**Product: a mobile robot that disinfects rooms with dry fog**

**Who and why**
- Clinics, schools and offices want rooms disinfected overnight without staff inside.
- We sell through dealers, who fill, clean and repair the robot with ordinary hand tools.

**What it must do**
- Drive a mapped route by itself and fill rooms with disinfectant fog.
- Carry 15 kg (15 L) of liquid and fog at least 2 L/h, in droplets under 10 µm.
- Release the fog at least 1.1 m above the floor, over beds and desks.
- Fog for 3 hours on a charge, drawing 255 W on average from our dealers' standard 25.9 V lithium-ion supply.

**Where it works**
- Indoors, on hard and sometimes damp floors, in its own fog. Filling will spill liquid.
- Doorways 750 mm clear, in which it must be able to turn round.
- Ramps up to 7°, full; at least 0.6 m/s on the level.

**Size and mass**
- At most 550 × 550 mm in plan and 1,400 mm high.
- At most 45 kg empty.

**Safety**
- Stops before a stair edge, and when it touches something at floor level.
- Emergency stop to ISO 13850, 600 mm or more above the floor.
- Stands still without power, on a ramp too, yet one person can wheel a dead robot away.

**Must mate with**
- Our existing wall dock: two sprung bars, 106 and 141 mm above the floor, 25 mm proud of its face. An infrared beacon sits between them at 126 mm.

**Volume, cost and making**
- 1,000 a year. Works cost aim: €3,000.
- We build service machines in small series. The largest moulding press within reach takes parts up to 420 mm across.
- One fitter builds a robot from start to finish.

**Service**
- A dealer can lift out the liquid container for cleaning within 15 minutes.

---

## What the brief comes down to

At the brief's limits the full robot is 45 + 15 = 60 kg, or 589 N. I expect 39 kg empty, so 54 kg full. The hard cases are:

- a 7° ramp, full, on a damp floor: 589 × sin 7° + 6 N of rolling drag = 78 N at the tyres
- the foot of that ramp, where wheels in the middle of the base hang over a gap
- turning inside 750 mm
- 15 kg of liquid standing high, above electronics.

## Main choices

| Question | Chosen | Loses |
|---|---|---|
| Drive axle | Mid-length, four castors. The 500 mm square with 125 mm corners sweeps 2 × (125√2 + 125) = 604 mm | Axle 150 mm further back sweeps about 850 mm and sticks in the doorway |
| Motor | Gearless hub motor, 5 N m | Geared motor: more parts and cost for torque that isn't needed |
| Fog source | Six 1.7 MHz piezo discs, 187 W | Air nozzles: they add a compressor, with its mass, cost and noise |
| Liquid over the discs | Shallow basin fed from a tank above | Discs in the tank's floor: depth would run from about 180 mm to nothing |
| Fog height | Pull-out mast | Outlet on the housing's top, at 702 mm, misses 1.1 m |
| Large covers | Vacuum formed | Moulded: at 438 to 500 mm they exceed the press |

## Grip with six wheels on the floor

Each wheel needs 78/2 × 0.0825 = 3.2 N m on the ramp; the motor is rated at 5. Its spring-applied brake also holds 5 N m.

With rigid axles the drive wheels would lift at a ramp's foot: 150 × sin 7° × 194/344 = 10.3 mm. So each motor sits on a swing arm with 12.7 mm of droop. A 64 N spring acts 177 mm from the pivot and the wheel 102 mm from it. With about 36 N of wheel and arm, each tyre bears 64 × 177/102 + 36 = 147 N.

The pivot is only 42 mm above the floor, so drag unloads a tyre by 42/102 = 0.41 of itself. At friction 0.3, a guess, both tyres hold 0.3 × 294/(1 + 0.41 × 0.3) = 79 N against 78. A 55 N spring would leave 70 N, too little even to stand on the ramp, which asks 72. A much stronger one would lift the empty robot off its castors, which now keep 383 − 294 = 89 N; how far it nods when the brakes fall in is to be tested. Rubber stops end the swing both ways.

## A frame that leaves the scanner a view

A 5 mm steel base plate carries castors, suspension and battery. Four 20 mm posts lift a 4 mm deck, which carries the atomizer. Between the base shell and the light band is a 26 mm slot for the lidar. The posts and the black liner round them stand behind the scanner and leave it about 230°. The price is that the atomizer's front feet stand 117 mm ahead of the front posts.

The plate is weakest beside the battery, where two rails are 23 mm wide. At worst the tyres hang, the front castors point forward and the rear ones back, so each pair bears 265 N, 194 mm from the middle. The front posts bring 200 N, 45 mm ahead of the middle. With the rest taken at mid-length, (265 × 194 − 200 × 45)/192 = 221 MPa, against S235's yield of 235. That margin is thin, and at 60 kg it is gone, so the plate is S420MC steel, with 420 MPa against (294 × 194 − 200 × 45)/192 = 250. This case is to be tested.

## Making fog, and keeping liquid where it belongs

Each disc gives 0.4 L/h. Five would just reach 2 L/h; six give 2.4 and leave one to fail. Capillary waves at 1.7 MHz give droplets of 0.34 × (8πσ/ρf²)^⅓ ≈ 3 µm.

A float valve holds 46 mm of liquid over the discs. A solenoid valve ahead of it shuts without current, and a high level switch shuts it too. A standpipe takes the excess if both valves fail. A 60 mm fan pushes the fog up a riser through the tank, into the mast and a two-armed outlet.

Spills land in a formed tray on the deck. All its holes but the drain's stand in raised bosses, and a hose leads from the drain to under the base plate. A stainless roof covers the oscillator board.

## Stopping

- **Stairs:** two sensors see the floor about 475 mm ahead of the front castors. At 0.7 m/s and friction 0.3 the tyres give 79 N: 0.7²/(2 × 79/60) = 186 mm, plus 105 mm for a 0.15 s reaction.
- **Touch:** the skirt floats on four 2 N/mm mounts. A switch opens after 1.5 mm, at 12 N.
- **Emergency stop:** 640 mm up, at the rear. It kills the drive rail and the brakes fall in.
- **Dead robot:** a selector feeds the brakes straight from the battery and blocks driving meanwhile. An empty battery can't lift them, so an inlet under the selector takes a portable 24 V pack, to be supplied with the robot but not in the model yet. Diodes keep the pack's current out of the battery.

## Pieces

| Pieces | Material | Process and what it asks |
|---|---|---|
| Base plate; deck | Steel S420MC; S235 | Laser, bend, tap; covers screw to bent tabs |
| Posts | Free-cutting steel | Turned, tapped at both ends |
| Pivot fork; swing arm | Aluminium 6061 | Sawn extrusion; milled bar |
| Skirt, base shell, collar | ABS, the shell V0 | Vacuum formed, 3° draft, routed |
| Light diffuser | Polycarbonate | Vacuum formed |
| Housing, lid, mast foot, outlet | ABS | Moulded; the housing is 402 mm over its lugs |
| Tank, basin, float lever | Polypropylene | Moulded, 1° draft on tank and basin walls |
| Mast; nozzle | PVC | Sawn pipe; turned rod |
| Atomizer floor | Aluminium 5052 | Laser |
| Drip shield, disc clamp | Stainless 304 | Laser; the shield is bent |
| Gaskets | Foam | Die cut |

Motors, castors, battery, driver, converter, computer, sensors, valves and fan are bought. The atomizer's screws are stainless.

## Power and leads

The battery holds 25.9 V × 35 Ah = 907 Wh. Discs, fan and valve take 194 W, or about 211 W through the converter. Computer, lidar, lights and brakes add 27 W, which leaves 17 W for rolling and sensors.

Motor leads climb beside the arms to clips on the shelf. Atomizer leads rise behind the lidar to a socket that faces up out of the tray. The stop button has its own plug, so the robot stands when that plug is out.

## Building and servicing

1. Hang skirt, castors, battery tray and suspension on the base plate.
2. Fit battery, electronics and lidar, then the posts, and test the bare chassis.
3. Lower the shell, then the deck with light band and tray, then the collar.
4. Add atomizer floor, basin, tank, housing, lid, mast and outlet.

For cleaning, switch the fog off and take off mast and lid. The feed valve shuts without current, so the rear cock then drains only the basin; to drain the tank there too, the fog would have to run, and the dealer would breathe disinfectant. Instead a siphon hose of 12 mm bore, which is to be supplied like the pack and starts when its foot valve is shaken, empties the tank through the filler into a canister on the floor. A sponge takes the rest. Take off stop plug, four screws and housing, and unplug its panel lead; slip the feed hose's clip, and the tank lifts out. The battery drops out with its tray.

## Check against the brief

- **Plan, height:** met; 500 × 500 and 1,260 mm against 550 × 550 and 1,400.
- **Turning in 750 mm:** met; 604 mm.
- **Empty mass:** 39 kg estimated against 45; to be weighed.
- **15 L:** met once the basin has filled. The tank holds 13.2 L to 28 mm under its rim and the basin about 1.7 L; the last 0.1 L raises the tank by under 2 mm. After a clean the basin is dry and fills only in fogging, so 13.2 L is all it carries; the feed valve needs a fill mode with the discs off.
- **Fog rate, droplets:** 2.4 L/h and 3 µm calculated; to be tested.
- **Fog height:** met; mouths at 1,247 mm against 1,100.
- **3 hours:** not shown; 907/255 = 3.6 h holds for a new battery run flat. What it gives down to the 23 V cut-off, and when aged, must be measured against 765 Wh; the average draw is to be tested.
- **Speed:** met; 0.7 m/s against 0.6.
- **Ramp:** not shown; 79 N against 78 backwards, and 101 forwards, where the push loads the tyres, rest on a guessed friction of 0.3. That must be measured on damp floors, and may call for softer tyres or stronger springs. Braking downhill, the full robot has only 79 − (72 − 6) = 13 N left to slow it. So the map marks the ramps, and the controller slows to 0.2 m/s before it takes one down: 0.2²/(2 × 13/60) = 92 mm to stop, plus 30 mm for the reaction.
- **Stair edge:** met on the level in clear air; 291 mm against 475 forwards, and 19 mm against 28 in reverse at 0.1 m/s. That is at friction 0.3; 0.15 would still do, with 459 and 22 mm.
- **Its own fog:** not shown. Lidar, cliff and drop sensors are optical and must be tried in it, or replaced. Fog reaches the control board round the lidar, so the board needs a coating, which the model lacks.
- **Touch stop:** missed from full speed. The switch opens at 12 N, but the robot still needs 186 mm or more to stop; to be tested with the lidar slowing it. Things lower than its scan, 252 mm up, may be hit at speed. The front needs sensors that see these through fog, across its full width, and stop it from more than 186 + 105 = 291 mm away, yet let it climb ramps and creep into the dock. Their kind, number and places are to be worked out, and tried in fog. The model below lacks them, and mustn't be released without them.
- **Emergency stop:** height met, 640 mm against 600. Performance level c, ISO 13850's least, is still to be worked out for the stop circuit.
- **Holding:** met by the brakes, as the ramp asks 3.0 N m of each one's 5; not shown for the tyres, whose 79 N against 72 rests on the same guess. A slicker floor is to be tested.
- **Wheeling away:** met with the pack; pushing takes 6 N on the level, 78 N up the ramp. With an empty battery, a 24 Wh pack at the inlet holds the two 6 W brakes off for 24/12 = 2 hours.
- **Dock:** met; contacts at 106 and 141 mm, eye at 126; the contacts lie 10 to 11 mm behind the skirt's face, within the bars' 25 mm.
- **Cleaning in 15 minutes:** to be timed. A full tank would take about 20 minutes to drain through the 4 mm feed valve. The siphon's 12 mm bore passes 4.7 L/min at 0.7 m/s, so 13.2 L take 3 minutes, which leaves 12 to sponge out the tank, take off the housing and lift the tank.
- **Hand tools:** met; hex keys, spanners, pliers and a screwdriver take it apart.
- **€3,000:** not costed; parts and one fitter's hours, at 1,000 a year, must be priced. Formed covers, gearless motors and stock pipe serve it.

Weak spots:

- The skirt gives only 4 mm, so at speed the lidar and the low sensors at the front must slow the robot before a touch. This stays open.
- The lidar is blind behind. Reversing is held to 0.1 m/s, with one sonar and two drop sensors. A touch there takes 19 mm to stop, and the skirt has 2.5 left, so the rear needs a low sensor too.
- Over a 7° crest the wheels rise 10.3 mm. The rubber stops are met at 8.7, so the tyres briefly carry most of the weight.
- A charge ends before a full tank does.

design.py (build123d, millimetres) builds the pieces and their assembly, and ends with product, the parts list, where each made piece names the folder of its shop programs. Part 1 of 4:

FILE: design.py
"""Dry-fog disinfection robot: a differential-drive base that carries a top-fill ultrasonic atomizer. The front is -y."""
import functools
import math

from build123d import *


# ---------------------------------------------------------------- sizes: covers
form_draft = 3
cover_t = 3
skirt_plan = (500, 500, 125)  # width, depth, corner radius
skirt_z, skirt_h = 25, 50
skirt_gap = 2  # the skirt is the bumper, and floats under the base shell's rim
skirt_opening = (440, 410, 70)
shell_plan = (476, 476, 113)
skirt_top = skirt_z + skirt_h
shell_z = skirt_top + skirt_gap
crease_h, shell_h, shoulder_inset = 122, 163, 32
shell_opening = (360, 360, 55)
bay_depth, bay_w, bay_foot = 18, 200, 62  # switch bay in the rear wall
bay_z = 182
bay_x = {"charge": -80, "main": -45, "release": 45, "service": 80}  # the rear sonar is in the middle
inlet_at = (45, 154)  # x and z of the portable pack's inlet, under the brake release
fitting_d = 22  # IEC 60947-5-1 panel hole
sonar_z, sonar_pitch, sonar_d, sonar_hole = 184, 28, 14, 16
contact_zs, contact_size, contact_pitch = (106, 141), (68, 9, 4), 56
dock_eye_z, dock_eye_d = 126, 10
contact_block = (80, 54, 3)
contact_sleeve_d = 5  # lug, brass sleeve and contact are screwed up metal to metal
liner_plan, liner_t = (400, 400, 75), 2.25
liner_z = shell_z + shell_h
neck_plan, neck_y = (356, 246, 66), 55  # the raised rear of the liner, which hides the posts
band_plan, band_z, band_h, band_t, band_seam = (440, 440, 110), 266, 17.7, 2, 0.3
channel_w, band_opening_inset = 22, 40
lamp_pitch, strip_h, strip_z = 33.3, 8, 4
light_lead_z, band_notch_w = 271, 6  # the strip's lead is laid into an open notch
liner_lead_z, liner_lead_d, cliff_lead_x = 267, 12, 70  # a lead passes with its plug on
collar_plan, collar_h, collar_lip = (438, 438, 109), 98, 8
collar_z = band_z + band_h + band_seam
notch_floor, notch_w, notch_top_w = 56, 250, 292
drip_plan, drip_h, drip_t, drip_draft = (417, 426, 100), 14, 1.8, 5  # the tray that catches what falls into the collar
drip_boss_h, drip_boss_lean, drip_boss_r, drip_hole, socket_boss_r = 4, 30, 9.5, 15, 18  # every hole but the sump's is in a raised boss
sump_at, sump_r, sump_h, sump_way = (107, 114), 16, 3.5, 37  # way: the holes in deck and liner that the sump sinks into
sump_flange, sump_thread, sump_barb, sump_bore = (24, 2), (16, 10), (15.2, 18), 11.5  # M16 bulkhead outlet
pipe_d, pipe_bore, pipe_z = 18, 14, 60  # hose from the sump to the open air under the base plate
seal_t, seal_fitted = 1.5, 1.2  # the sealing washers of sump, level switches and feed valve

# ---------------------------------------------------------------- sizes: chassis
plate_plan, plate_z, plate_t = (444, 462, 97), 88, 5
plate_top = plate_z + plate_t
well_x, well_half = 120, 90  # wheel well: inner edge, half length
lead_notch = (100, 32)  # for the motor lead: inner edge, width
tab_w, tab_h, tab_screw_z = 26, 36, 116
deck_plan, deck_t = (428, 428, 104), 4
deck_z = collar_z - deck_t
deck_tab_y, deck_tab_w, deck_tab_h, collar_screw_z = 60, 24, 28, 302
post_d = 20
post_h = deck_z - plate_top
caster_size, caster_holes, caster_flange_t = 58, 46, 2.5
caster_wheel_d, caster_wheel_w, caster_trail = 63, 24, 22
battery_size, battery_play = (150, 220, 90), 4
battery_lead_x, battery_notch = -60, (22, 24)  # the battery drops out with its tray, and its plug through this notch
tray_t, tray_floor_z, tray_w, tray_l, tray_screw_x = 2, 41, 196, 166, 89
pad_plan, pad_t, pad_squeeze = (110, 156, 8), 5, 1.5
battery_z = tray_floor_z + pad_t - pad_squeeze
pillar_h = 45
shelf_size, shelf_y = (192, 290, 4), -30
shelf_z = plate_top + pillar_h
shelf_top = shelf_z + shelf_size[2]
standoff_d, standoff_h, clinch_d, board_t = 4.2, 10, 5.4, 1.6
lidar_y, lidar_z, lidar_d, lidar_base_h, lidar_head_h = -135, 221, 76, 20, 21
bracket_t, bracket_span, bracket_w, bracket_l = 2, 86, 140, 70
driver_size, driver_y = (150, 97, 31), 167
converter_size, converter_y = (74, 74, 32), -160
computer_size, computer_y = (120, 76, 30), 72
speaker_at, speaker_d, speaker_h = (80, -160), 36, 14
fog_fuse_at, fog_fuse_size = (-80, -160), (14, 32, 28)
drop_size, drop_x, drop_way = (32, 14, 12), 103, 8  # two look straight down, 28 or more behind the rear casters
cliff_r, cliff_splay, cliff_dip = 78.5, 15, 30  # two hang in the light band's front corners, and look over the shell's edge at the floor 475 ahead of the front casters
cliff_nose, cliff_back, cliff_h, cliff_face_h, cliff_ear_t = 7, 8, 20, 7, 3
antenna_z = 180
motor_lead_d, clip_at, clip_z = 5.5, (86, 76), 7  # the clip that takes the pull off each motor lead
ear_t = 2  # mounting flanges of the bought boxes
socket_at, socket_way = (-140, -15), 40  # the atomizer's socket, and the hole that it hangs through
stop_socket_at, stop_socket_way, stop_boss_r = (74, 162), 14, 11  # the stop button's own socket stands in the collar, behind the housing
stop_socket_thread, stop_socket_l, stop_plug_l = (12, 8), 14, 44  # IEC 61076-2-101 M12 connector

# ---------------------------------------------------------------- sizes: bumper
bumper_travel = 4  # every way; a switch opens after 1.5, which is 12 N on the four rubber mounts
bumper_y, mount_x, keeper_x = 222, 130, 65  # the rows of mounts, keepers and drop sensors
mount_d, mount_plate_t, mount_stud = 10, 1, 10
mount_h = plate_z - skirt_top
keeper_d, keeper_play, keeper_washer = 10, 2, (25, 1.5)  # the keepers end the skirt's travel, and their washers carry it if it is trodden on
keeper_h, keeper_way = mount_h + cover_t + keeper_play, keeper_d + 2 * bumper_travel
micro_size, micro_holes = (28, 16, 10.3), [(-11.1, -5.15), (11.1, 5.15)]  # V3 micro switch
micro_reach, micro_leaf, micro_curl_d, micro_spacer, micro_side_y = 19, (4.3, 0.4), 4.8, (6, 10), -115
grommet_at, grommet_d = [(103, -128), (-103, 128)], 10

# ---------------------------------------------------------------- sizes: drive and suspension
track, wheel_d, wheel_w, rim_d = 370, 165, 46, 126
top_speed, reverse_speed = 700, 100
axle_d, axle_flat, axle_z = 16, 6.5, wheel_d / 2
arm_x, arm_w, arm_r = 140, 30, 14
pivot_y, pivot_z = -102, 42  # low, so that a tyre's push or drag changes its load by only 0.41 of itself
arm_l, spring_l = -pivot_y, 174  # from the pivot to the axle and to the spring
axle_rise, arm_rise, arm_top = axle_z - pivot_z, 35, 60  # arm_rise: degrees; the tops are above the pivot
spring_rise, rod_lean = 30, 10  # the spring's seat is above the pivot, so rod and spring lean forward: the seat then swings along the rod, not across it
tail_reach, tail_t = 18, 12  # the tail lies square to the rod; reach: each way from it
droop, bump = 7, 5  # degrees: 12.7 down and 8.7 up at the wheel; the foot of an 8 degree ramp takes 11.8
cap_size, cap_pitch, cap_gap = (28, 52, 10), 32, 0.5
pin_d, bush_d, bush_l, bush_flange, bush_grip = 12, 14, 12, (20, 1), 0.04
fork_gap, fork_cheek, fork_floor, fork_l, fork_screw_pitch = 32.8, 10, 4, 36, 17
fork_lip, fork_rake = 12, 12  # from the pin to the cheeks' rear and lower edges; degrees by which the front clears the caster
fork_w, fork_h = fork_gap + 2 * fork_cheek, plate_z - pivot_z + fork_lip
stirrup_w, stirrup_t, stirrup_drop, stirrup_leg, stirrup_foot, stirrup_pitch = 36, 4, 37, 25, 42, 18  # drop: under the spring's seat; leg and foot screws: behind it
spring_d, spring_wire, spring_coils, spring_fitted, spring_free = 24, 1.8, 11, 70, 142  # 64 N, which with the wheel's own weight is 147 N on each tyre
spring_y, spring_spot = pivot_y + spring_l, 2
spring_z = pivot_z + spring_rise
rod_d, rod_h, rod_thread = 8, 132, 26
rod_way, rod_way_shift = 14, 1.5  # shift: toward the tail's end, where the rod stands at both ends of the swing
tommy_d, tommy_z = 3, 20  # holds the rod while the preload is set
seat_d, seat_t, seat_spigot = 27, 3, (19, 5)
bump_d, bump_l = 18, 49
droop_d, droop_t = 26, 4
rubber_bore = rod_d - 0.2

# ---------------------------------------------------------------- sizes: atomizer
mould_draft = 1
foot_spacer_h, floor_t, floor_ear = 8, 3, (40, 12)  # ear: width, and reach past its screw
floor_z = collar_z + foot_spacer_h
floor_top = floor_z + floor_t
housing_w, housing_d, housing_h, housing_t = 370, 296, 407, 3.5
brow_r, nape_r, side_r = 25, 18, 16
cheek_t, cheek_margin, cheek_r = 0.6, 20, 10  # the seam round each side panel is a step in the moulding
housing_lug, housing_lug_w, housing_lug_reach, gusset_h = (193, 100), 24, 8, 20  # the housing's screws are reached from above, inside the collar
stop_z, stop_size, stop_holes, stop_lead = 640, (68, 68, 50), [(-24, 24), (24, -24)], ((0, -20), 10)  # ISO 13850 asks 600 or more above the floor
top_z = floor_top + housing_h
lid_plan, lid_t, lid_ledge = (295, 228, 10), 3, 8
fascia_size, fascia_z, recess = (140, 95, 2), 410, 1.5
panel_opening = (64, 48)
window_size, window_z = (20, 135, 1.5), 567  # smoked; a lamp on the panel board lights the translucent tank behind it
knob_d, knob_h, knob_t = 42, 18, 2
knob_seat, knob_grip = 6, 0.04
shaft_d, shaft_flat, shaft_l = 6, 4.5, 20  # potentiometer's 6 mm D shaft
pot_size, pot_bush, pot_top, pot_tab = (9.5, 11.4, 10), 7, 6.5, (4, 1.2)  # 9 mm potentiometer; the tab keeps it from turning
mesh_plan, mesh_t, mesh_z, mesh_pitch, intake = (104, 84, 6), 1.5, 352, 88, (66, 72)  # all the fan's air comes in here, through the heat sink's fins
mesh_slot, slot_pitch, slot_count = (3, 21), (6, 24), (11, 3)
intake_r, filter_t, filter_grip = 6, 4, 0.5  # open-cell foam behind the mesh takes the fog out of that air
gland_at, gland_thread = (100, 368), (12, 8)  # x and z of the stop button's lead in the rear wall
tank_plan, tank_z, tank_h, tank_t, tank_rim = (336, 250, 24), 480, 210, 3, 4
rim_gasket_t, rim_squeeze, rim_rib, rim_kerb = 5, 1.5, 2, (1.4, 2.5)  # keeps slosh out of the dry bay
stay_xs, stay_ys, stay_play, stay_lead = (-100, 0, 100), (-60, 60), 0.5, (8, 28)  # the housing's ribs keep the full tank's rim under its seal
strainer_d, strainer_seat, strainer_h, strainer_grip = 10, 6, 20, 0.5
riser_bore, riser_h, riser_socket, socket_draft = 63, 218, 60, 0.6
basin_plan, basin_z, basin_h, basin_t = (284, 154, 16), 385, 84, 3
basin_flange = (318, 216, 14)
seal_plan, seal_w, gasket_w, gasket_t, gasket_squeeze = (294, 164, 21), 2.4, 12, 4, 1.3
column_af, column_stud, tank_boss = 10, 8, (15, 10.6)  # the tank's bosses drop over the columns' dome nuts, so that it lifts off for cleaning
column_h = basin_z + basin_h - basin_t - floor_top
disc_count, disc_circle, disc_d, disc_ring, disc_window, disc_pocket = 6, 45, 20, (25, 5), 17, 4.2
clamp_d, clamp_t, clamp_circle = 124, 2, 48
fan_x, fan_size, fan_h, fan_holes = 100, 60, 25, 50  # 60 mm frame fan
chimney_bore, chimney_h = 50, 81
level_at = {"low": (62, -52), "high": (97, 56)}  # the high switch stands by the overflow, and shuts the feed valve 6 or more under its lip on 8 degrees
level_h = {"low": 38, "high": 70}
overflow_at, overflow_h, overflow_bore, overflow_spigot = (121, 56), 68, 13, (15.2, 16)  # 13 under the air duct's mouth, and it passes all that the open valve gives
overflow_tube = (18, 14, 94)  # ends in the drip tray
valve_x, valve_y, valve_z = -95, -46, 456  # the float lever's pin, which the basin carries as it does the nozzle
nozzle_l, nozzle_bore, lever_w, lever_web, lever_tail, float_drop = 12, 4, 20, (3.5, 6), 20, 8  # nozzle_l: ahead of the pin, under the tail
keel_z, keel_ys = -5, (8, 46)  # the lower edge of the lever's cheeks: its depth, and where it begins and ends its rise
lug_gap, lug_t, lug_l, lug_reach, lug_draft, rest_l = lever_w + 1.5, 2.2, 30, 6, 0.5, 20  # reach: past the pin; rest_l: from the pin to the lever's rest
valve_pin, valve_pin_grip, valve_pin_play = (5, 60), 0.1, 0.3  # pressed in through the basin's side wall, above the overflow's lip
float_size, float_l, peg_pitch = (44, 60, 30), 82, 30  # holds 46 of liquid over the discs while they work
valve_pad, valve_squeeze, nozzle_lip = (10, 3), 0.3, 0.5
nozzle_d, nozzle_neck, nozzle_tap, nozzle_drill = 16, (8, 20), 11, 38
nozzle_at, nozzle_top = (valve_x, valve_y - nozzle_l), valve_z + lever_web[0] - valve_pad[1] + valve_squeeze
nozzle_z = basin_z + basin_t + seal_fitted
nozzle_h = nozzle_top - nozzle_z
# The tank feeds the nozzle through a solenoid valve that is shut without current, so that it holds its liquid whenever the fog is off
solenoid_size, solenoid_coil, solenoid_thread, solenoid_port, solenoid_bore = (20, 24), (28, 26), (10, 14), 14, 4  # port: under the valve's face
feed_at, feed_spigot, feed_way, feed_hose_z = (-50, -99), (7.7, 32), 9.5, 463  # the tank's spigot, and its hole in the basin's flange
drain_at, drain_spigot, drain_bore, hose_size, hose_bend = (-100, 55), (7.2, 16), 4.6, (10, 6), 25
cock_z, cock_thread, cock_barb, cock_reach, hose_notch = 322, (12, 10), (7, 14), 20, (13, 24)  # the cock is outside the collar's rear wall, and inside the pushed-in bumper
sink_l, sink_y, sink_wall, sink_reach, sink_fins = 176, 107, 6, 34, range(12, 103, 9)  # 0.14 m2 for 60 W
thermostat_z, thermostat_pitch, thermostat_t = 70.5, 24, 0.8  # KSD301
shield_t, shield_w, shield_reach, shield_fall = 0.8, 198, 103, 4  # the roof between the basin and the oscillator board; fall in degrees
shield_z, shield_flange, shield_lip, shield_pitch = 52.5, 15, 6, 120
weep_d, weep_pitch = 6, 70  # holes in the floor under the roof's lip
transistor_pitch, transistor_hole_z, transistor_t = 27, 25, 4.5  # TO-220F

# ---------------------------------------------------------------- sizes: mast and outlet
foot_d, foot_h, foot_t = 112, 26, 3
foot_spigot_d, foot_spigot_l = 62.5, 58
foot_ring, foot_ring_z, foot_groove_d = (58, 2.5), -14, 58.4  # a soft ring squeezed 12%, so that one hand pulls the mast out
mast_d, mast_wall, mast_l = 75, 2, 475  # 75 mm PVC pipe
mast_lead_in = (2, 20)  # length and degrees, for the outlet's O-ring
mast_z = top_z + foot_t
hub_d, hub_h, hub_socket, outlet_t = 86, 35, 18, 2
outlet_ring, outlet_ring_z, outlet_groove_d = (75, 2), 11, 78.6  # squeezed 10%, so that the outlet turns before the mast does
outlet_peg, outlet_peg_d, outlet_peg_l = (39.8, 15.5), 2, 2.5  # locates the halves
outlet_z = mast_z + mast_l - hub_socket
outlet_turn = -20
spout_z, spout_rise, spout_step, spout_root, spout_taper = 19, 31, 20, (14.5, 19), (0.4, 0.5)  # root: half height, half width; taper: for each step
spout_rows = [(k * spout_step * math.cos(math.radians(spout_rise)), spout_z + k * spout_step * math.sin(math.radians(spout_rise)), spout_rise,
               spout_root[0] - k * spout_taper[0], spout_root[1] - k * spout_taper[1]) for k in range(7)] + [(120, 85, -8, 8, 15.5)]  # x, z, rise, half height, half width

# ---------------------------------------------------------------- sizes: boards
control_size, control_y = (170, 110), -35
control_z = shelf_z + standoff_h
control_plugs = {"battery": (-62, 42), "main": (-4, 42), "driver": (66, 42), "converter": (72, -4), "contacts": (-74, 18), "charge": (-74, 4),
                 "light": (-66, -47), "cliff left": (-51, -47), "sonar": (-35, -47), "dock": (-19, -47), "cliff right": (-4, -47), "level": (10, -47),
                 "computer": (28, -47), "bumper": (41, -47), "bus": (50, -47), "stop": (65, -47), "drop left": (-77, -25), "rear sonar": (-63, -25), "drop right": (-49, -25),
                 "release": (79, -30), "brakes": (79, -13.5)}
oscillator_size, oscillator_x, oscillator_y = (190, 90), 8, 61.5  # between the drain and the overflow
oscillator_z = floor_z + standoff_h
oscillator_plugs = {"supply": -70, "status": -45, "panel": -8, "low": 20, "feed": 33, "heat": 47, "fan": 70}  # x along the front edge; no two are alike
disc_plug_y, transistor_y = -4.5, 42.8
panel_size, panel_plug = (50, 36), (0, -8.8)
board_hole_d, board_hole_inset, board_corner = 3.5, 5, 3
fuse_at, fuse_peg, pot_lugs, pot_lug_d = (-42, 42), 2.4, [(-4.8, 0), (4.8, 0)], 1.8

PITCH = {3: 0.5, 4: 0.7, 5: 0.8, 6: 1.0, 8: 1.25, 10: 1.5}
CLEAR = {3: 3.4, 4: 4.5, 5: 5.5, 6: 6.6}
ON = (Align.CENTER, Align.CENTER, Align.MIN)
UNDER = (Align.CENTER, Align.CENTER, Align.MAX)
UP, DOWN, LEFT, RIGHT, FRONT, REAR = (0, 0, 1), (0, 0, -1), (-1, 0, 0), (1, 0, 0), (0, -1, 0), (0, 1, 0)
SIDES = {"left": -1, "right": 1}


def tan(degrees):
    return math.tan(math.radians(degrees))


def four(x, y, at=(0, 0)):
    return [(at[0] + i * x, at[1] + j * y) for j in (-1, 1) for i in (-1, 1)]


def ring_of(radius, count, start=0):
    return [(radius * math.cos(a), radius * math.sin(a)) for a in (math.radians(start + k * 360 / count) for k in range(count))]


def inset(plan, by):
    return plan[0] - 2 * by, plan[1] - 2 * by, plan[2] - by


# ---------------------------------------------------------------- hole patterns
mounts, keepers = four(mount_x, bumper_y), four(keeper_x, bumper_y)
skirt_ways = keepers + four(drop_x, bumper_y)  # the skirt fits either way round
micro_z = plate_z - micro_spacer[1]
micro_places = [*(Pos(0, s * (skirt_opening[1] / 2 - micro_reach), micro_z) * Rot(0, 0, 90 + s * 90) for s in (-1, 1)),
                *(Pos(s * (skirt_opening[0] / 2 - micro_reach), micro_side_y, micro_z) * Rot(0, 0, s * 90) for s in (-1, 1))]  # front, rear, left, right
micro_screws = [tuple((place * Pos(at)).position)[:2] for place in micro_places for at in micro_holes]
casters = four(145, 172)
caster_screws = [p for at in casters for p in four(caster_holes / 2, caster_holes / 2, at)]
tray_screws, pillars = four(tray_screw_x, 65), four(tray_screw_x, 95)
posts = [(s * 108, y) for y in (-45, 150) for s in (-1, 1)]
fork_holes = four((fork_gap + fork_cheek) / 2, fork_screw_pitch / 2, (0, -5.5))
fork_screws = [(s * arm_x + x, pivot_y + y) for s in (-1, 1) for x, y in fork_holes]
rods = [(s * arm_x, spring_y) for s in (-1, 1)]
stirrup_holes = [(s * stirrup_pitch / 2, stirrup_foot) for s in (-1, 1)]
stirrup_screws = [(at[0] + x, at[1] + y) for at in rods for x, y in stirrup_holes]
driver_holes, computer_holes = four(80, 35), four(66, 28)
converter_holes, speaker_holes, fog_fuse_holes, sensor_holes = [(-42, 0), (42, 0)], [(0, -23), (0, 23)], [(0, -22), (0, 22)], [(-11, 0), (11, 0)]
drops = [(s * drop_x, bumper_y) for s in (-1, 1)]
band_centre = band_plan[0] / 2 - band_plan[2]
cliff_places = [Pos(s * band_centre, -band_centre, deck_z - band_t) * Rot(0, 0, s * cliff_splay) * Pos(0, -cliff_r) for s in (-1, 1)]
cliff_screws = [tuple((place * Pos(at)).position)[:2] for place in cliff_places for at in sensor_holes]
driver_screws = [(x, driver_y + y) for x, y in driver_holes]
converter_screws = [(x, converter_y + y) for x, y in converter_holes]
speaker_screws = [(speaker_at[0] + x, speaker_at[1] + y) for x, y in speaker_holes]
fog_fuse_screws = [(fog_fuse_at[0] + x, fog_fuse_at[1] + y) for x, y in fog_fuse_holes]
unit_screws = driver_screws + converter_screws + speaker_screws + fog_fuse_screws
drop_screws = [(at[0] + x, at[1] + y) for at in drops for x, y in sensor_holes]
computer_screws = [(x, computer_y + y) for x, y in computer_holes]
lidar_holes, bracket_holes = four(20, 20), four(59, 22)
bracket_screws = [(x, lidar_y + y) for x, y in bracket_holes]
control_holes = four(control_size[0] / 2 - board_hole_inset, control_size[1] / 2 - board_hole_inset) + [(2.5, -37)]
control_screws = [(x, control_y + y) for x, y in control_holes]
oscillator_holes = four(oscillator_size[0] / 2 - board_hole_inset, oscillator_size[1] / 2 - board_hole_inset) + [(11, -39)]
oscillator_screws = [(oscillator_x + x, oscillator_y + y) for x, y in oscillator_holes]
liner_screws = four(60, 98, (0, neck_y))
band_screws = four(188, 70) + four(70, 188)
band_corner = band_centre + (band_plan[2] - channel_w / 2) / math.sqrt(2)
band_drains = four(band_corner, band_corner)
feet = four(140, 162)
housing_screws = four(*housing_lug)
columns = four(134, 99)
discs, clamp_screws = ring_of(disc_circle, disc_count, 30), ring_of(clamp_circle, disc_count)
fan_screws = four(fan_holes / 2, fan_holes / 2, (fan_x, 0))
sink_screws = [(-54, sink_y + 18), (54, sink_y + 18)]
transistor_xs = [(k - (disc_count - 1) / 2) * transistor_pitch for k in range(disc_count)]
transistor_screws = [(oscillator_x + x, transistor_hole_z) for x in transistor_xs]  # x, and height on the heat sink
thermostat_screws = [(oscillator_x + s * thermostat_pitch / 2, thermostat_z) for s in (-1, 1)]
shield_screws = [(oscillator_x + s * shield_pitch / 2, shield_z) for s in (-1, 1)]
weeps = [(oscillator_x + k * weep_pitch, sink_y - shield_reach) for k in (-1, 0, 1)]


def wall(half, foot_z, lean, way, along, z, depth=0):
    """The plane of a leaning wall that stands half from the centre at foot_z and faces way; along is the x or y of its origin, depth moves it inward."""
    out = Vector(way)
    origin = out * (half - (z - foot_z) * tan(lean)) + Vector(abs(way[1]), abs(way[0]), 0) * along + Vector(0, 0, z)
    return Plane(origin, x_dir=Vector(UP).cross(out), z_dir=out + Vector(0, 0, tan(lean))).offset(-depth)


shell_wall = functools.partial(wall, shell_plan[0] / 2, shell_z, form_draft)
bay_wall = functools.partial(wall, shell_plan[1] / 2 - bay_depth, shell_z, form_draft, REAR)
collar_wall = functools.partial(wall, collar_plan[0] / 2, collar_z, form_draft)
housing_wall = functools.partial(wall, housing_d / 2, floor_top, mould_draft)
shell_screws = [shell_wall(way, s * (well_half + tab_w / 2), tab_screw_z) for way in (LEFT, RIGHT) for s in (-1, 1)]
collar_screws = [collar_wall(way, s * deck_tab_y, collar_screw_z) for way in (LEFT, RIGHT) for s in (-1, 1)]
contact_face = shell_wall(FRONT, 0, sum(contact_zs) / 2)
contact_rise = (contact_zs[1] - contact_zs[0]) / 2
dock_eye_rise = dock_eye_z - sum(contact_zs) / 2
contact_holes = four(contact_pitch / 2, contact_rise)
sonar_faces = [shell_wall(FRONT, 0, sonar_z), bay_wall(0, bay_z)]
sonar_eyes = [face.location * Pos(s * sonar_pitch / 2, 0) for face in sonar_faces for s in (-1, 1)]
shell_holes = [*((p, CLEAR[4]) for p in shell_screws),
               *((bay_wall(x, bay_z), fitting_d + 0.3) for x in bay_x.values()),
               (bay_wall(*inlet_at), stop_socket_thread[0] + 0.3),
               *((Plane(contact_face.location * Pos(p)), contact_sleeve_d + 0.2) for p in contact_holes),
               (Plane(contact_face.location * Pos(0, dock_eye_rise)), dock_eye_d + 0.5),
               *((Plane(eye), sonar_hole) for eye in sonar_eyes)]
fascia_face = housing_wall(FRONT, 0, fascia_z, recess)
window_face = housing_wall(FRONT, 0, window_z, recess)
mesh_face = housing_wall(REAR, 0, mesh_z)
stop_face = housing_wall(REAR, 0, stop_z)
gland_face = housing_wall(REAR, *gland_at)
cock_face = collar_wall(REAR, drain_at[0], cock_z)
collar_holes = [*((p, CLEAR[4]) for p in collar_screws), (cock_face, cock_thread[0] + 0.3)]
mesh_holes = [(-mesh_pitch / 2, 0), (mesh_pitch / 2, 0)]
mesh_slots = [tuple(place.position)[:2] for place in GridLocations(*slot_pitch, *slot_count).locations]


# ---------------------------------------------------------------- features that many pieces share
def parallel(points, by):
    """The polyline that runs by to the left of points."""
    ways = [(Vector(b) - Vector(a)).normalized() for a, b in zip(points, points[1:])]
    normals = [Vector(-w.Y, w.X) for w in ways]
    out = []
    for k, p in enumerate(points):
        a, b = normals[max(k - 1, 0)], normals[min(k, len(normals) - 1)]
        q = Vector(p) + (a + b) * (by / (1 + a.dot(b)))
        out.append((q.X, q.Y))
    return out


def outline(plane, points):
    """A sketch through points (u, v), or (u, v, r) where the corner is rounded."""
    with BuildSketch(plane) as sketch:
        with BuildLine():
            Polyline(*[p[:2] for p in points], close=True)
        make_face()
        for u, v, r in (p for p in points if len(p) > 2):
            fillet(sketch.vertices().sort_by_distance((u, v, 0))[0], r)
    return sketch.sketch


def bent(plane, middle, t):
    """The section of sheet t thick that follows the polyline middle, with an inside radius of t."""
    def side(by):
        points = parallel(middle, by)
        turns = [(Vector(b) - Vector(a)).cross(Vector(c) - Vector(b)).Z for a, b, c in zip(middle, middle[1:], middle[2:])]
        return [points[0], *((*p, t if turn * by > 0 else 2 * t) for p, turn in zip(points[1:], turns)), points[-1]]
    return outline(plane, side(t / 2) + side(-t / 2)[::-1])


def rounded(plan, z=0, at=(0, 0)):
    with BuildSketch(Plane.XY.offset(z)) as sketch:
        with Locations(at):
            RectangleRounded(*plan)
    return sketch.sketch


def stack(plan, rows, at=(0, 0), mode=Mode.ADD):
    """Drafted extrusions of the rounded rectangle plan, from one row (inset, z) to the next."""
    for pair in zip(rows, rows[1:]):
        (wide, z0), (narrow, z1) = sorted(pair)
        with BuildSketch(Plane((*at, z0), x_dir=RIGHT, z_dir=UP if z1 > z0 else DOWN)) as sketch:
            RectangleRounded(*inset(plan, wide))
        extrude(sketch.sketch, amount=abs(z1 - z0), taper=math.degrees(math.atan2(narrow - wide, abs(z1 - z0))), mode=mode)


def turned(points, at=(0, 0), mode=Mode.ADD):
    """Revolves the profile (r, z) about the upright through at."""
    return revolve(outline(Plane((*at, 0), x_dir=RIGHT, z_dir=FRONT), points), Axis((*at, 0), UP), mode=mode)


def peg(places, d, z0, z1, draft=0, mode=Mode.ADD):
    """Round bosses or holes, d across at z0, that narrow by draft toward z1."""
    d1 = d - 2 * abs(z1 - z0) * tan(draft)
    with Locations(*[(x, y, min(z0, z1)) for x, y in places]):
        if draft:
            Cone(*((d / 2, d1 / 2) if z1 > z0 else (d1 / 2, d / 2)), abs(z1 - z0), align=ON, mode=mode)
        else:
            Cylinder(d / 2, abs(z1 - z0), align=ON, mode=mode)


def bore(places, d, z0, z1, draft=0):
    peg(places, d, z0, z1, draft, Mode.SUBTRACT)


def pierce(plane, d, reach=12):
    with Locations(plane):
        Cylinder(d / 2, 2 * reach, mode=Mode.SUBTRACT)


def tapped(places, d, z, depth):
    """Blind threads that run depth from the face at z (downward if negative); the tap drill goes three pitches further."""
    bore(places, d, z, z + depth)
    bore(places, d - PITCH[d], z, z + depth + math.copysign(3 * PITCH[d], depth))


def hexagon(af, z0, z1, mode=Mode.ADD):
    with BuildSketch(Plane.XY.offset(z0)) as sketch:
        RegularPolygon(af / 2, 6, major_radius=False)
    extrude(sketch.sketch, amount=z1 - z0, mode=mode)


def edges_at(part, z):
    return [e for e in part.edges() if all(abs((e @ t).Z - z) < 1e-4 for t in (0, 0.4, 1))]


def washer(outside, inside, t):
    with BuildPart() as part:
        peg([(0, 0)], outside, 0, t)
        bore([(0, 0)], inside, 0, t)
    return part.part


def drawn_rows(points, t):
    """Rows (inset, z) of a formed cover's profile, taken t further in; the profile ends on its flat top."""
    return parallel([*points, (points[-1][0] + 10, points[-1][1])], -t)[:-1]


# ---------------------------------------------------------------- covers, vacuum formed; a body taken t in is the forming tool
@functools.cache
def skirt_body(t=0, below=0):
    rows = drawn_rows([(-below * tan(form_draft), -below), (skirt_h * tan(form_draft), skirt_h)], t)
    with BuildPart() as body:
        stack(skirt_plan, rows)
        fillet(edges_at(body.part, rows[1][1]), 7 - t)
    return body.part


def make_skirt():
    with BuildPart() as skirt:
        add(skirt_body())
        add(skirt_body(cover_t, 5), mode=Mode.SUBTRACT)
        extrude(rounded(skirt_opening), amount=skirt_h, mode=Mode.SUBTRACT)
        bore(mounts, CLEAR[4], 0, skirt_h)
        bore(skirt_ways, keeper_way, 0, skirt_h)
    return skirt.part


@functools.cache
def bay_body(t):
    """The switch bay, with sides at 45 degrees."""
    floor = bay_wall(0, shell_z + bay_foot + 100, t)
    grow = t * tan(22.5)
    with BuildPart() as bay:
        with BuildSketch(Plane(floor.offset(30).origin, x_dir=floor.x_dir, z_dir=-floor.z_dir)):
            RectangleRounded(*inset((bay_w, 200, 15), -grow - 30))
        extrude(amount=30, taper=45)
        fillet(bay.faces().sort_by(Axis(floor.origin, floor.z_dir))[0].edges(), 6 + t)
    return Pos(0, 0, -shell_z) * bay.part


@functools.cache
def shell_body(t=0, below=0):
    rows = drawn_rows([(-below * tan(form_draft), -below), (crease_h * tan(form_draft), crease_h), (shoulder_inset, shell_h)], t)
    with BuildPart() as body:
        stack(shell_plan, rows)
        fillet(edges_at(body.part, rows[1][1]), 10 - t)
        fillet(edges_at(body.part, rows[2][1]), 7 - t)
        add(bay_body(t), mode=Mode.SUBTRACT)
    return body.part


def make_base_shell():
    with BuildPart() as shell:
        add(shell_body())
        add(shell_body(cover_t, 5), mode=Mode.SUBTRACT)
        extrude(rounded(shell_opening, shell_h - 10), amount=20, mode=Mode.SUBTRACT)
        for plane, d in shell_holes:
            pierce(Pos(0, 0, -shell_z) * plane.location, d, 6)
    return shell.part


@functools.cache
def liner_body(t=0, margin=0):
    h = deck_z - liner_z
    rows = drawn_rows([(0, liner_t), ((h - liner_t) * tan(form_draft), h)], t)
    with BuildPart() as body:
        extrude(rounded(inset(liner_plan, -margin), -10 * bool(t)), amount=liner_t - t + 10 * bool(t))
        stack(neck_plan, [(rows[0][0] - (rows[0][1] - liner_t + t) * tan(form_draft), liner_t - t), rows[1]], (0, neck_y))
        fillet(edges_at(body.part, rows[1][1]), 6 - t)
        fillet(Wire.combine(edges_at(body.part, liner_t - t)).sort_by(SortBy.LENGTH)[0].edges(), 6 + t)
    return body.part


liner_leads = [wall(neck_plan[1] / 2 + way[1] * neck_y, liner_z + liner_t, form_draft, way, x, liner_lead_z) for way, x in ((REAR, 0), (FRONT, -cliff_lead_x), (FRONT, cliff_lead_x))]
liner_windows = [((0, lidar_y), lidar_d + 4), (socket_at, socket_way), (stop_socket_at, stop_socket_way), (sump_at, sump_way), *((p, post_d + 2) for p in posts)]


def make_slot_liner():
    with BuildPart() as liner:
        add(liner_body())
        add(liner_body(liner_t, 5), mode=Mode.SUBTRACT)
        for at, d in liner_windows:
            bore([at], d, -1, 50)
        bore(liner_screws, CLEAR[4], -1, 50)
        bore(feet[2:], CLEAR[6], -1, 50)
        for plane in liner_leads:
            pierce(Pos(0, 0, -liner_z) * plane.location, liner_lead_d, 5)
    return liner.part


@functools.cache
def band_body(t=0, above=0):
    """The light band is a channel, open upward, whose inner wall ends in a flange under the deck."""
    lean, seat = tan(form_draft), deck_z - band_z - band_t
    rows = parallel([(-above * lean, band_h + above), (band_h * lean, 0), (channel_w - seat * lean, 0), (channel_w, seat), (channel_w + 10, seat)], t)
    with BuildPart() as body:
        stack(band_plan, [rows[1], rows[0]])
        stack(band_plan, rows[2:4], mode=Mode.SUBTRACT)
        fillet(edges_at(body.part, t), 4 - t)
        fillet(edges_at(body.part, seat + t), 1 + t)
    return body.part


band_notch = (band_plan[1] / 2 - band_opening_inset - band_notch_w, band_plan[1] / 2 - channel_w + band_notch_w / 2)  # from y to y


def make_light_diffuser():
    with BuildPart() as band:
        add(band_body())
        add(band_body(band_t, 5), mode=Mode.SUBTRACT)
        extrude(rounded(inset(band_plan, band_opening_inset)), amount=band_h, mode=Mode.SUBTRACT)
        bore(band_screws + cliff_screws + band_drains, CLEAR[4], 0, band_h)
        with BuildSketch():
            with Locations((0, sum(band_notch) / 2)):
                SlotCenterToCenter(band_notch[1] - band_notch[0], band_notch_w, rotation=90)
        extrude(amount=band_h, mode=Mode.SUBTRACT)
    return band.part


@functools.cache
def collar_body(t=0, below=0):
    rows = drawn_rows([(-below * tan(form_draft), -below), (collar_h * tan(form_draft), collar_h)], t)
    rim = [(-250, collar_h), (-notch_top_w / 2, collar_h), (-notch_w / 2, notch_floor), (notch_w / 2, notch_floor), (notch_top_w / 2, collar_h), (250, collar_h)]
    a, b, c, d, e, f = parallel(rim, -t)
    with BuildPart() as notch:
        extrude(outline(Plane.XZ.offset(100), [a, (*b, 9 - t), (*c, 22 + t), (*d, 22 + t), (*e, 9 - t), f, (250, 150), (-250, 150)]), amount=150, dir=FRONT)
        split(bisect_by=Plane((0, -170, notch_floor), z_dir=(0, -1, 1)).offset(-t))
    with BuildPart() as body:
        stack(collar_plan, rows)
        add(notch.part, mode=Mode.SUBTRACT)
        sides = [face for face in body.faces() if abs(face.normal_at().Z - math.sin(math.radians(form_draft))) < 1e-3]
        brim = [edge for face in sides for edge in face.edges() if edge.bounding_box().min.Z > notch_floor - 10]
        fillet(brim, 5 - t)
    return body.part


collar_opening = inset(collar_plan, collar_h * tan(form_draft) + collar_lip)


def make_collar():
    with BuildPart() as collar:
        add(collar_body())
        add(collar_body(cover_t, 5), mode=Mode.SUBTRACT)
        extrude(rounded(collar_opening), amount=collar_h, mode=Mode.SUBTRACT)
        for plane, d in collar_holes:
            pierce(Pos(0, 0, -collar_z) * plane.location, d, 6)
    return collar.part


drip_bosses = [*((at, drip_boss_r, drip_hole) for at in feet + posts), (socket_at, socket_boss_r, fitting_d + 0.3),
               (stop_socket_at, stop_boss_r, stop_socket_thread[0] + 0.3)]  # place, radius, hole
sump_hole = sump_thread[0] + 0.5
drip_boss_top = drip_boss_h + drip_t


@functools.cache
def drip_body(t=0, above=0):
    lean = tan(drip_draft)
    rows = parallel([(-above * lean, drip_h + above), (drip_h * lean, 0), (10, 0)], t)
    with BuildPart() as body:
        stack(drip_plan, [rows[1], rows[0]])
        fillet(edges_at(body.part, t), 5 - t)
        for at, r, d in drip_bosses:
            root = r + drip_boss_h * tan(drip_boss_lean)
            top, brim, foot, end = parallel([(0, drip_boss_h), (r, drip_boss_h), (root, 0), (root + 3, 0)], t)
            turned([top, (*brim, 1 + t), (*foot, 4 - t), end, (end[0], -1), (0, -1)], at, Mode.SUBTRACT)
        tip, brim, root, end = parallel([(0, -sump_h), (sump_r, -sump_h), (sump_r + 1, 0), (sump_r + 3, 0)], t)
        turned([tip, (*brim, 3 - t), (*root, 1 + t), end, (end[0], t + 1), (0, t + 1)], sump_at)
    return body.part


def make_drip_tray():
    with BuildPart() as tray:
        add(drip_body())
        add(drip_body(drip_t, 5), mode=Mode.SUBTRACT)
        for at, r, d in drip_bosses:
            bore([at], d, 0, drip_h)
        bore([sump_at], sump_hole, -sump_h, 0)
    return tray.part


def make_charging_contact():
    with BuildPart() as contact:
        with BuildSketch():
            SlotOverall(*contact_size[:2])
            with GridLocations(contact_pitch, 0, 2, 1):
                Circle(1.5, mode=Mode.SUBTRACT)
        extrude(amount=contact_size[2])
    return contact.part


def make_contact_block():
    with BuildPart() as block:
        extrude(rounded((*contact_block[:2], 5)), amount=contact_block[2])
        bore(contact_holes, contact_sleeve_d + 0.4, 0, contact_block[2])
        bore([(0, dock_eye_rise)], dock_eye_d + 0.2, 0, contact_block[2])
    return block.part


# ---------------------------------------------------------------- frame
def bent_tab(screw, depth, root, z, t, h, w):
    """A tab w wide, bent up from the plate whose underside is at z, that lies against the inside of the wall at screw."""
    middle = screw.offset(-depth - t / 2)
    out = Vector(screw.z_dir.X, screw.z_dir.Y, 0).normalized()
    lean = screw.z_dir.Z / screw.z_dir.dot(out)
    corner = middle.origin.dot(out) + (middle.origin.Z - z - t / 2) * lean
    beside = middle.origin - out * middle.origin.dot(out)
    plane = Plane((beside.X, beside.Y, 0), x_dir=out, z_dir=out.cross(Vector(UP)))
    extrude(bent(plane, [(root, t / 2), (corner, t / 2), (corner - h * lean, t / 2 + h)], t), amount=w / 2, both=True)


plate_taps = ((drop_screws + micro_screws, 3), (mounts + unit_screws, 4), (caster_screws + tray_screws + stirrup_screws + keepers, 5))


def make_base_plate():
    with BuildPart() as plate:
        with BuildSketch():
            RectangleRounded(*plate_plan)
            with GridLocations(2 * well_x + 200, 0, 2, 1):
                RectangleRounded(200, 2 * well_half, 6, mode=Mode.SUBTRACT)
            with GridLocations(2 * lead_notch[0] + 60, 0, 2, 1):
                RectangleRounded(60, lead_notch[1], 10, mode=Mode.SUBTRACT)
            RectangleRounded(battery_size[0] + battery_play, battery_size[1] + battery_play, 4, mode=Mode.SUBTRACT)
            with Locations((battery_lead_x, -battery_size[1] / 2)):
                RectangleRounded(battery_notch[0], 2 * battery_notch[1], 6, mode=Mode.SUBTRACT)
        extrude(amount=plate_t)
        for screw in shell_screws:
            bent_tab(screw, cover_t, plate_plan[0] / 2 - 5, plate_z, plate_t, tab_h, tab_w)
            pierce(Pos(0, 0, -plate_z) * screw.location, 4, 9)
        for places, d in (*plate_taps, (pillars + fork_screws, CLEAR[5]), (posts, CLEAR[6]), (drops, drop_way), (grommet_at, grommet_d),
                          ([speaker_at], speaker_d - 6), ([sump_at], pipe_d + 3)):
            bore(places, d, 0, plate_t)
    return plate.part


def make_deck():
    with BuildPart() as deck:
        with BuildSketch():
            RectangleRounded(*deck_plan)
            with Locations(*four(deck_plan[0] / 2, deck_tab_y)):
                RectangleRounded(20, deck_tab_w + 2 * deck_t + 2, 2, mode=Mode.SUBTRACT)
        extrude(amount=deck_t)
        for screw in collar_screws:
            bent_tab(screw, cover_t, deck_plan[0] / 2 - 12, deck_z, deck_t, deck_tab_h, deck_tab_w)
            pierce(Pos(0, 0, -deck_z) * screw.location, 4, 9)
        for places, d in ((cliff_screws, 3), (liner_screws + band_screws + feet, 4), (posts, CLEAR[6]), ([socket_at], socket_way),
                          ([stop_socket_at], stop_socket_way + 2), ([sump_at], sump_way)):
            bore(places, d, 0, deck_t)
    return deck.part


def make_battery_tray():
    x, z = (battery_size[0] + battery_play + tray_t) / 2, plate_z - tray_floor_z - tray_t / 2
    with BuildPart() as tray:
        extrude(bent(Plane.XZ, [(-tray_w / 2, z), (-x, z), (-x, -tray_t / 2), (x, -tray_t / 2), (x, z), (tray_w / 2, z)], tray_t), amount=tray_l / 2, both=True)
        bore(tray_screws, CLEAR[5], z - tray_t, z + tray_t)
        bore(four(35, 45), 30, -tray_t, 0)
    return tray.part


def make_battery_pad():
    with BuildPart() as pad:
        extrude(rounded(pad_plan), amount=pad_t)
    return pad.part


def make_shelf():
    with BuildPart() as shelf:
        extrude(rounded((*shelf_size[:2], 8)), amount=shelf_size[2])
        for places, d in ((pillars, CLEAR[5]), (control_screws, standoff_d), (computer_screws + bracket_screws, 4)):
            bore([(x, y - shelf_y) for x, y in places], d, 0, shelf_size[2])
    return shelf.part


def make_lidar_bracket():
    x, h, t = (bracket_span + bracket_t) / 2, lidar_z - shelf_top, bracket_t
    with BuildPart() as bracket:
        extrude(bent(Plane.XZ, [(-bracket_w / 2, t / 2), (-x, t / 2), (-x, h - t / 2), (x, h - t / 2), (x, t / 2), (bracket_w / 2, t / 2)], t), amount=bracket_l / 2, both=True)
        bore(bracket_holes, CLEAR[4], 0, t)
        bore(lidar_holes, CLEAR[3], h - t, h)
    return bracket.part


post_thread = 15


def make_post():
    with BuildPart() as post:
        peg([(0, 0)], post_d, 0, post_h)
        chamfer(post.edges().filter_by(GeomType.CIRCLE), 0.8)
        tapped([(0, 0)], 6, 0, post_thread)
        tapped([(0, 0)], 6, post_h, -post_thread)
    return post.part


# ---------------------------------------------------------------- suspension
fork_half = [(fork_w / 2, 0), (fork_w / 2, -fork_h), (fork_gap / 2 + 1, -fork_h), (fork_gap / 2, 1 - fork_h), (fork_gap / 2, -fork_floor - 1), (fork_gap / 2 - 1, -fork_floor)]
fork_section = fork_half + [(-x, z) for x, z in fork_half[::-1]]
fork_thread = 13


def make_pivot_fork():
    """Hangs under the base plate."""
    with BuildPart() as fork:
        extrude(outline(Plane.XZ.offset(-fork_lip), fork_section), amount=fork_l, dir=FRONT)
        split(bisect_by=Plane((0, fork_lip - fork_l, 0), z_dir=(0, 1, tan(fork_rake))))
        with Locations(*[Plane((s * fork_w / 2, 0, pivot_z - plate_z), z_dir=(s, 0, 0)) for s in (-1, 1)]):
            CounterSinkHole(pin_d / 2, pin_d / 2 + 0.5, fork_cheek + 1, 90)
        tapped(fork_holes, 5, 0, -fork_thread)
    return fork.part


arm_pad_z = axle_rise - axle_flat + cap_gap
arm_thread = 13
tail_back = Pos(0, spring_l, spring_rise) * Rot(rod_lean, 0, 0) * Pos(0, 0, spring_spot)


@functools.cache
def arm_outline():
    """Seen along the pivot: u runs toward the tail, v up."""
    pad, slot = cap_size[1] / 2 + 3, axle_d / 2 + 0.05
    (u, v), = ring_of(arm_r, 1, arm_rise - 90)
    tail = [(*tuple((tail_back * Pos(0, y, z)).position)[1:], r) for y, z, r in ((-tail_reach - 4, -tail_t, 10), (tail_reach, -tail_t, 2), (tail_reach, 0, 2), (-tail_reach, 0, 8))]
    with BuildSketch() as sketch:
        add(outline(Plane.XY, [(u, v), (u + (arm_pad_z - v) / tan(arm_rise), arm_pad_z, 8), (arm_l + pad, arm_pad_z, 8), *tail,
                               (arm_l + 26, arm_top, 15), ((arm_top + v) / tan(arm_rise) - u, arm_top, 20), (-u, -v)]))
        Circle(arm_r)
        with Locations((arm_l, axle_rise - 10)):
            SlotCenterToCenter(20, 2 * slot, rotation=90, mode=Mode.SUBTRACT)
    return sketch.sketch


def make_swing_arm():
    with BuildPart() as arm:
        with BuildSketch(Plane.YZ):
            add(arm_outline())
        extrude(amount=arm_w / 2, both=True)
        with Locations(*[Plane((s * arm_w / 2, 0, 0), z_dir=(s, 0, 0)) for s in (-1, 1)]):
            CounterSinkHole(bush_d / 2, bush_d / 2 + 0.5, arm_w / 2 + 1, 90)
        pierce(tail_back * Pos(0, rod_way_shift), rod_way, tail_t + 1)
        pierce(tail_back, spring_d + 1, spring_spot)
        tapped([(0, arm_l + s * cap_pitch / 2) for s in (-1, 1)], 6, arm_pad_z, arm_thread)
    return arm.part


def make_spring_stirrup():
    """Hangs from the base plate at z = 0, behind the wheel well; the spring rod stands square on its floor."""
    t = stirrup_t
    floor = Pos(0, 0, spring_z - plate_z) * Rot(rod_lean, 0, 0) * Pos(0, 0, -stirrup_drop - t / 2)
    toe = (floor * Pos(0, -droop_d / 2 - 1)).position
    heel = toe.Z + (stirrup_leg - toe.Y) * tan(rod_lean)
    with BuildPart() as stirrup:
        extrude(bent(Plane.YZ, [(toe.Y, toe.Z), (stirrup_leg, heel), (stirrup_leg, -t / 2), (stirrup_foot + 9, -t / 2)], t), amount=stirrup_w / 2, both=True)
        pierce(floor, CLEAR[5], t)
        bore(stirrup_holes, CLEAR[5], -t, 0)
    return stirrup.part


def make_axle_cap():
    with BuildPart() as cap:
        extrude(rounded((*cap_size[:2], 3)), amount=cap_size[2])
        bore([(0, s * cap_pitch / 2) for s in (-1, 1)], CLEAR[6], 0, cap_size[2])
    return cap.part


pin_play, pin_head, clip_groove = 0.05, (17, 3), (9, 1.15)  # groove for DIN 6799 9
pin_grip = fork_w + 0.4
pin_l = pin_grip + clip_groove[1] + 3

def make_pivot_pin():
    r, g, head = (pin_d - pin_play) / 2, clip_groove[0] / 2, pin_head[0] / 2
    with BuildPart() as pin:
        turned([(0, -pin_head[1]), (head - 0.5, -pin_head[1]), (head, 0.5 - pin_head[1]), (head, 0), (r, 0), (r, pin_grip), (g, pin_grip), (g, pin_grip + clip_groove[1]),
                (r, pin_grip + clip_groove[1]), (r, pin_l - 0.8), (r - 0.8, pin_l), (0, pin_l)])
    return pin.part


rod_tap = 13


def make_spring_rod():
    with BuildPart() as rod:
        peg([(0, 0)], rod_d, 0, rod_h)
        chamfer(edges_at(rod.part, rod_h), 0.9)
        tapped([(0, 0)], 5, 0, rod_tap)
        pierce(Plane((0, 0, tommy_z), z_dir=RIGHT), tommy_d)
    return rod.part


seat_bore = 8.5


def make_spring_seat():
    r, h = seat_spigot[0] / 2, seat_spigot[1]
    with BuildPart() as seat:
        turned([(seat_bore / 2, -h), (r - 1, -h), (r, 1 - h), (r, 0), (seat_d / 2, 0), (seat_d / 2, seat_t), (seat_bore / 2, seat_t)])
    return seat.part


def make_suspension_spring():
    return washer(spring_d, spring_d - 2 * spring_wire, spring_fitted)


def make_bump_stop():
    return washer(bump_d, rubber_bore, bump_l)


def make_droop_pad():
    return washer(droop_d, rubber_bore, droop_t)


# ---------------------------------------------------------------- atomizer
@functools.cache
def housing_body(t=0, below=0):
    lean = tan(mould_draft)
    with BuildPart() as body:
        with BuildSketch(Plane.XY.offset(-below)):
            Rectangle(*(size + 2 * (below * lean - t * math.hypot(1, lean)) for size in (housing_w, housing_d)))
        extrude(amount=housing_h - t + below, taper=mould_draft)
        fillet(ShapeList(edges_at(body.part, housing_h - t)).sort_by(Axis.Y)[0], brow_r - t)
        fillet(ShapeList(edges_at(body.part, housing_h - t)).sort_by(Axis.Y)[-1], nape_r - t)
        flanks = body.faces().sort_by(Axis.X)
        fillet([e for face in (flanks[0], flanks[-1]) for e in face.edges() if e.center().Z > 1], side_r - t)
    return body.part


def sealing_rib(plan, w, tip, root):
    with BuildPart() as rib:
        stack(plan, [(0.12 - w / 2, tip), (-w / 2, root)])
        stack(plan, [(w / 2 - 0.12, tip), (w / 2, root)], mode=Mode.SUBTRACT)
    return rib.part


def rim_stays():
    """Ribs under the housing's top, with a lead-in, that close round the tank's rim."""
    rim = tank_z + tank_h - floor_top
    with BuildPart() as stays:
        for way in (LEFT, RIGHT, FRONT, REAR):
            half, places = (tank_plan[0] / 2, stay_ys) if way[0] else (tank_plan[1] / 2, stay_xs)
            edge, inside = half + tank_rim + stay_play, (housing_w if way[0] else housing_d) / 2 - (rim - stay_lead[1]) * tan(mould_draft) - housing_t
            for along in places:
                for z, start, thick in ((housing_h, edge - 0.2, 2.2), (rim - stay_lead[0], edge + 0.1, 1.8), (rim - stay_lead[1], inside + 0.5, 1.4)):
                    with BuildSketch(Plane((0, 0, z), x_dir=way, z_dir=UP)):
                        with Locations((start, along)):
                            Rectangle(inside + 2 - start, thick, align=(Align.MIN, Align.CENTER))
                loft(ruled=True)
        add(housing_body(housing_t - 1), mode=Mode.INTERSECT)
    return stays.part


filler_plan, filler_depth = inset(lid_plan, lid_ledge - 0.5), 14


def make_housing():
    home, lean, h = Pos(0, 0, -floor_top), tan(mould_draft), housing_h
    with BuildPart() as housing:
        add(housing_body())
        # the side panels
        foot, top = housing_d / 2 - cheek_margin, h - cheek_margin
        for way in (LEFT, RIGHT):
            panel = outline(wall(housing_w / 2, 0, mould_draft, way, 0, 0), [(-foot, 0), (foot, 0), (foot - top * lean, top, cheek_r), (top * lean - foot, top, cheek_r)])
            extrude(panel, amount=cheek_t, dir=way)
        # the four lugs, each between two gussets
        root, tip = housing_w / 2 - 2, housing_lug[0] + housing_lug_reach
        for x, y in housing_screws:
            stack((2 * (tip - housing_w / 2), housing_lug_w, 2), [(0, 0), (0.1, housing_t)], (math.copysign(housing_w / 2, x), y))
            for side in (-1, 1):
                for z, end, thick in ((housing_t - 0.1, tip - 1.5, 2.2), (gusset_h, root + 1.5, 1.6)):
                    with BuildSketch(Plane.XY.offset(z)):
                        with Locations((math.copysign((root + end) / 2, x), y + side * (housing_lug_w / 2 - 2))):
                            Rectangle(end - root, thick)
                loft(ruled=True)
        bore(housing_screws, CLEAR[4], 0, housing_t)
        add(housing_body(housing_t, 5), mode=Mode.SUBTRACT)
        add(rim_stays())
        # the lid's seat, and under it the filler's lip, which reaches into the tank
        stack(lid_plan, [(-3.2, h - lid_t - 2.5), (-3.5, h - 1.5)])
        stack(filler_plan, [(-2.2, h - filler_depth), (-2.6, h - lid_t - 1)])
        stack(lid_plan, [(-0.3, h - lid_t), (-0.3 - (lid_t + 1) * lean, h + 1)], mode=Mode.SUBTRACT)
        stack(filler_plan, [((filler_depth - 2) * lean, h - filler_depth - 1), (0, h - lid_t)], mode=Mode.SUBTRACT)
        # the rib that seals on the tank's gasket
        middle, tip = (tank_t - rim_kerb[0] - tank_rim) / 2, tank_z + tank_h + rim_gasket_t - rim_squeeze - floor_top
        add(sealing_rib(inset(tank_plan, middle), rim_rib, tip, h - housing_t + 0.3))
        with BuildSketch(home * fascia_face.location):
            RectangleRounded(fascia_size[0] + 0.6, fascia_size[1] + 0.6, 1.8)
        with BuildSketch(home * window_face.location):
            SlotOverall(window_size[1] + 0.6, window_size[0] + 0.6, rotation=90)
        extrude(amount=5, dir=FRONT, mode=Mode.SUBTRACT)
        with BuildSketch(Plane.XZ.offset(housing_d / 2)):
            with Locations((0, fascia_z - floor_top)):
                RectangleRounded(*panel_opening, 5)
            with Locations((0, window_z - floor_top)):
                SlotOverall(window_size[1] - 8, window_size[0] - 8, rotation=90)
        extrude(amount=-12, mode=Mode.SUBTRACT)
        with BuildSketch(Plane.XZ.offset(-housing_d / 2)):
            with Locations((0, mesh_z - floor_top)):
                RectangleRounded(*intake, intake_r)
                with Locations(*mesh_holes):
                    Circle(2)
            with Locations((0, stop_z - floor_top)):
                with Locations(*[(-x, y) for x, y in stop_holes]):
                    Circle(CLEAR[4] / 2)
                with Locations(stop_lead[0]):
                    Circle(stop_lead[1] / 2)
            with Locations((gland_at[0], gland_at[1] - floor_top)):
                Circle((gland_thread[0] + 0.3) / 2)
            with Locations((drain_at[0], 0)):
                SlotCenterToCenter(2 * hose_notch[1], hose_notch[0], rotation=90)
        extrude(amount=12, mode=Mode.SUBTRACT)
    return housing.part


lid_rib_h, lid_rib_y, lid_hole = 7, 48, foot_spigot_d + 2.5
lid_rib_plan = inset(filler_plan, 1)


def make_lid():
    with BuildPart() as lid:
        stack(lid_plan, [(0, 0), (0.1, lid_t)])
        stack(lid_rib_plan[:2] + (4,), [(0.15, -lid_rib_h), (0, 0)])
        stack(lid_rib_plan[:2] + (4,), [(1.65, -lid_rib_h), (1.8, 0)], mode=Mode.SUBTRACT)
        for y in (-lid_rib_y, lid_rib_y):
            extrude(outline(Plane.YZ, [(y - 0.9, 0), (y - 0.75, -lid_rib_h), (y + 0.75, -lid_rib_h), (y + 0.9, 0)]), amount=lid_rib_plan[0] / 2 - 1, both=True)
        bore([(0, 0)], lid_hole, 0, lid_t)
    return lid.part


def make_level_window():
    with BuildPart() as window:
        with BuildSketch():
            SlotOverall(window_size[1], window_size[0], rotation=90)
        extrude(amount=window_size[2])
    return window.part


def make_fascia():
    with BuildPart() as fascia:
        with BuildSketch():
            RectangleRounded(*fascia_size[:2], 1.5)
            Circle((pot_bush + 0.3) / 2, mode=Mode.SUBTRACT)
            Rectangle(pot_tab[0] + 0.3, pot_top + 0.2, align=(Align.CENTER, Align.MIN), mode=Mode.SUBTRACT)
        extrude(amount=fascia_size[2])
    return fascia.part


knob_lift = shaft_l - knob_h + knob_t
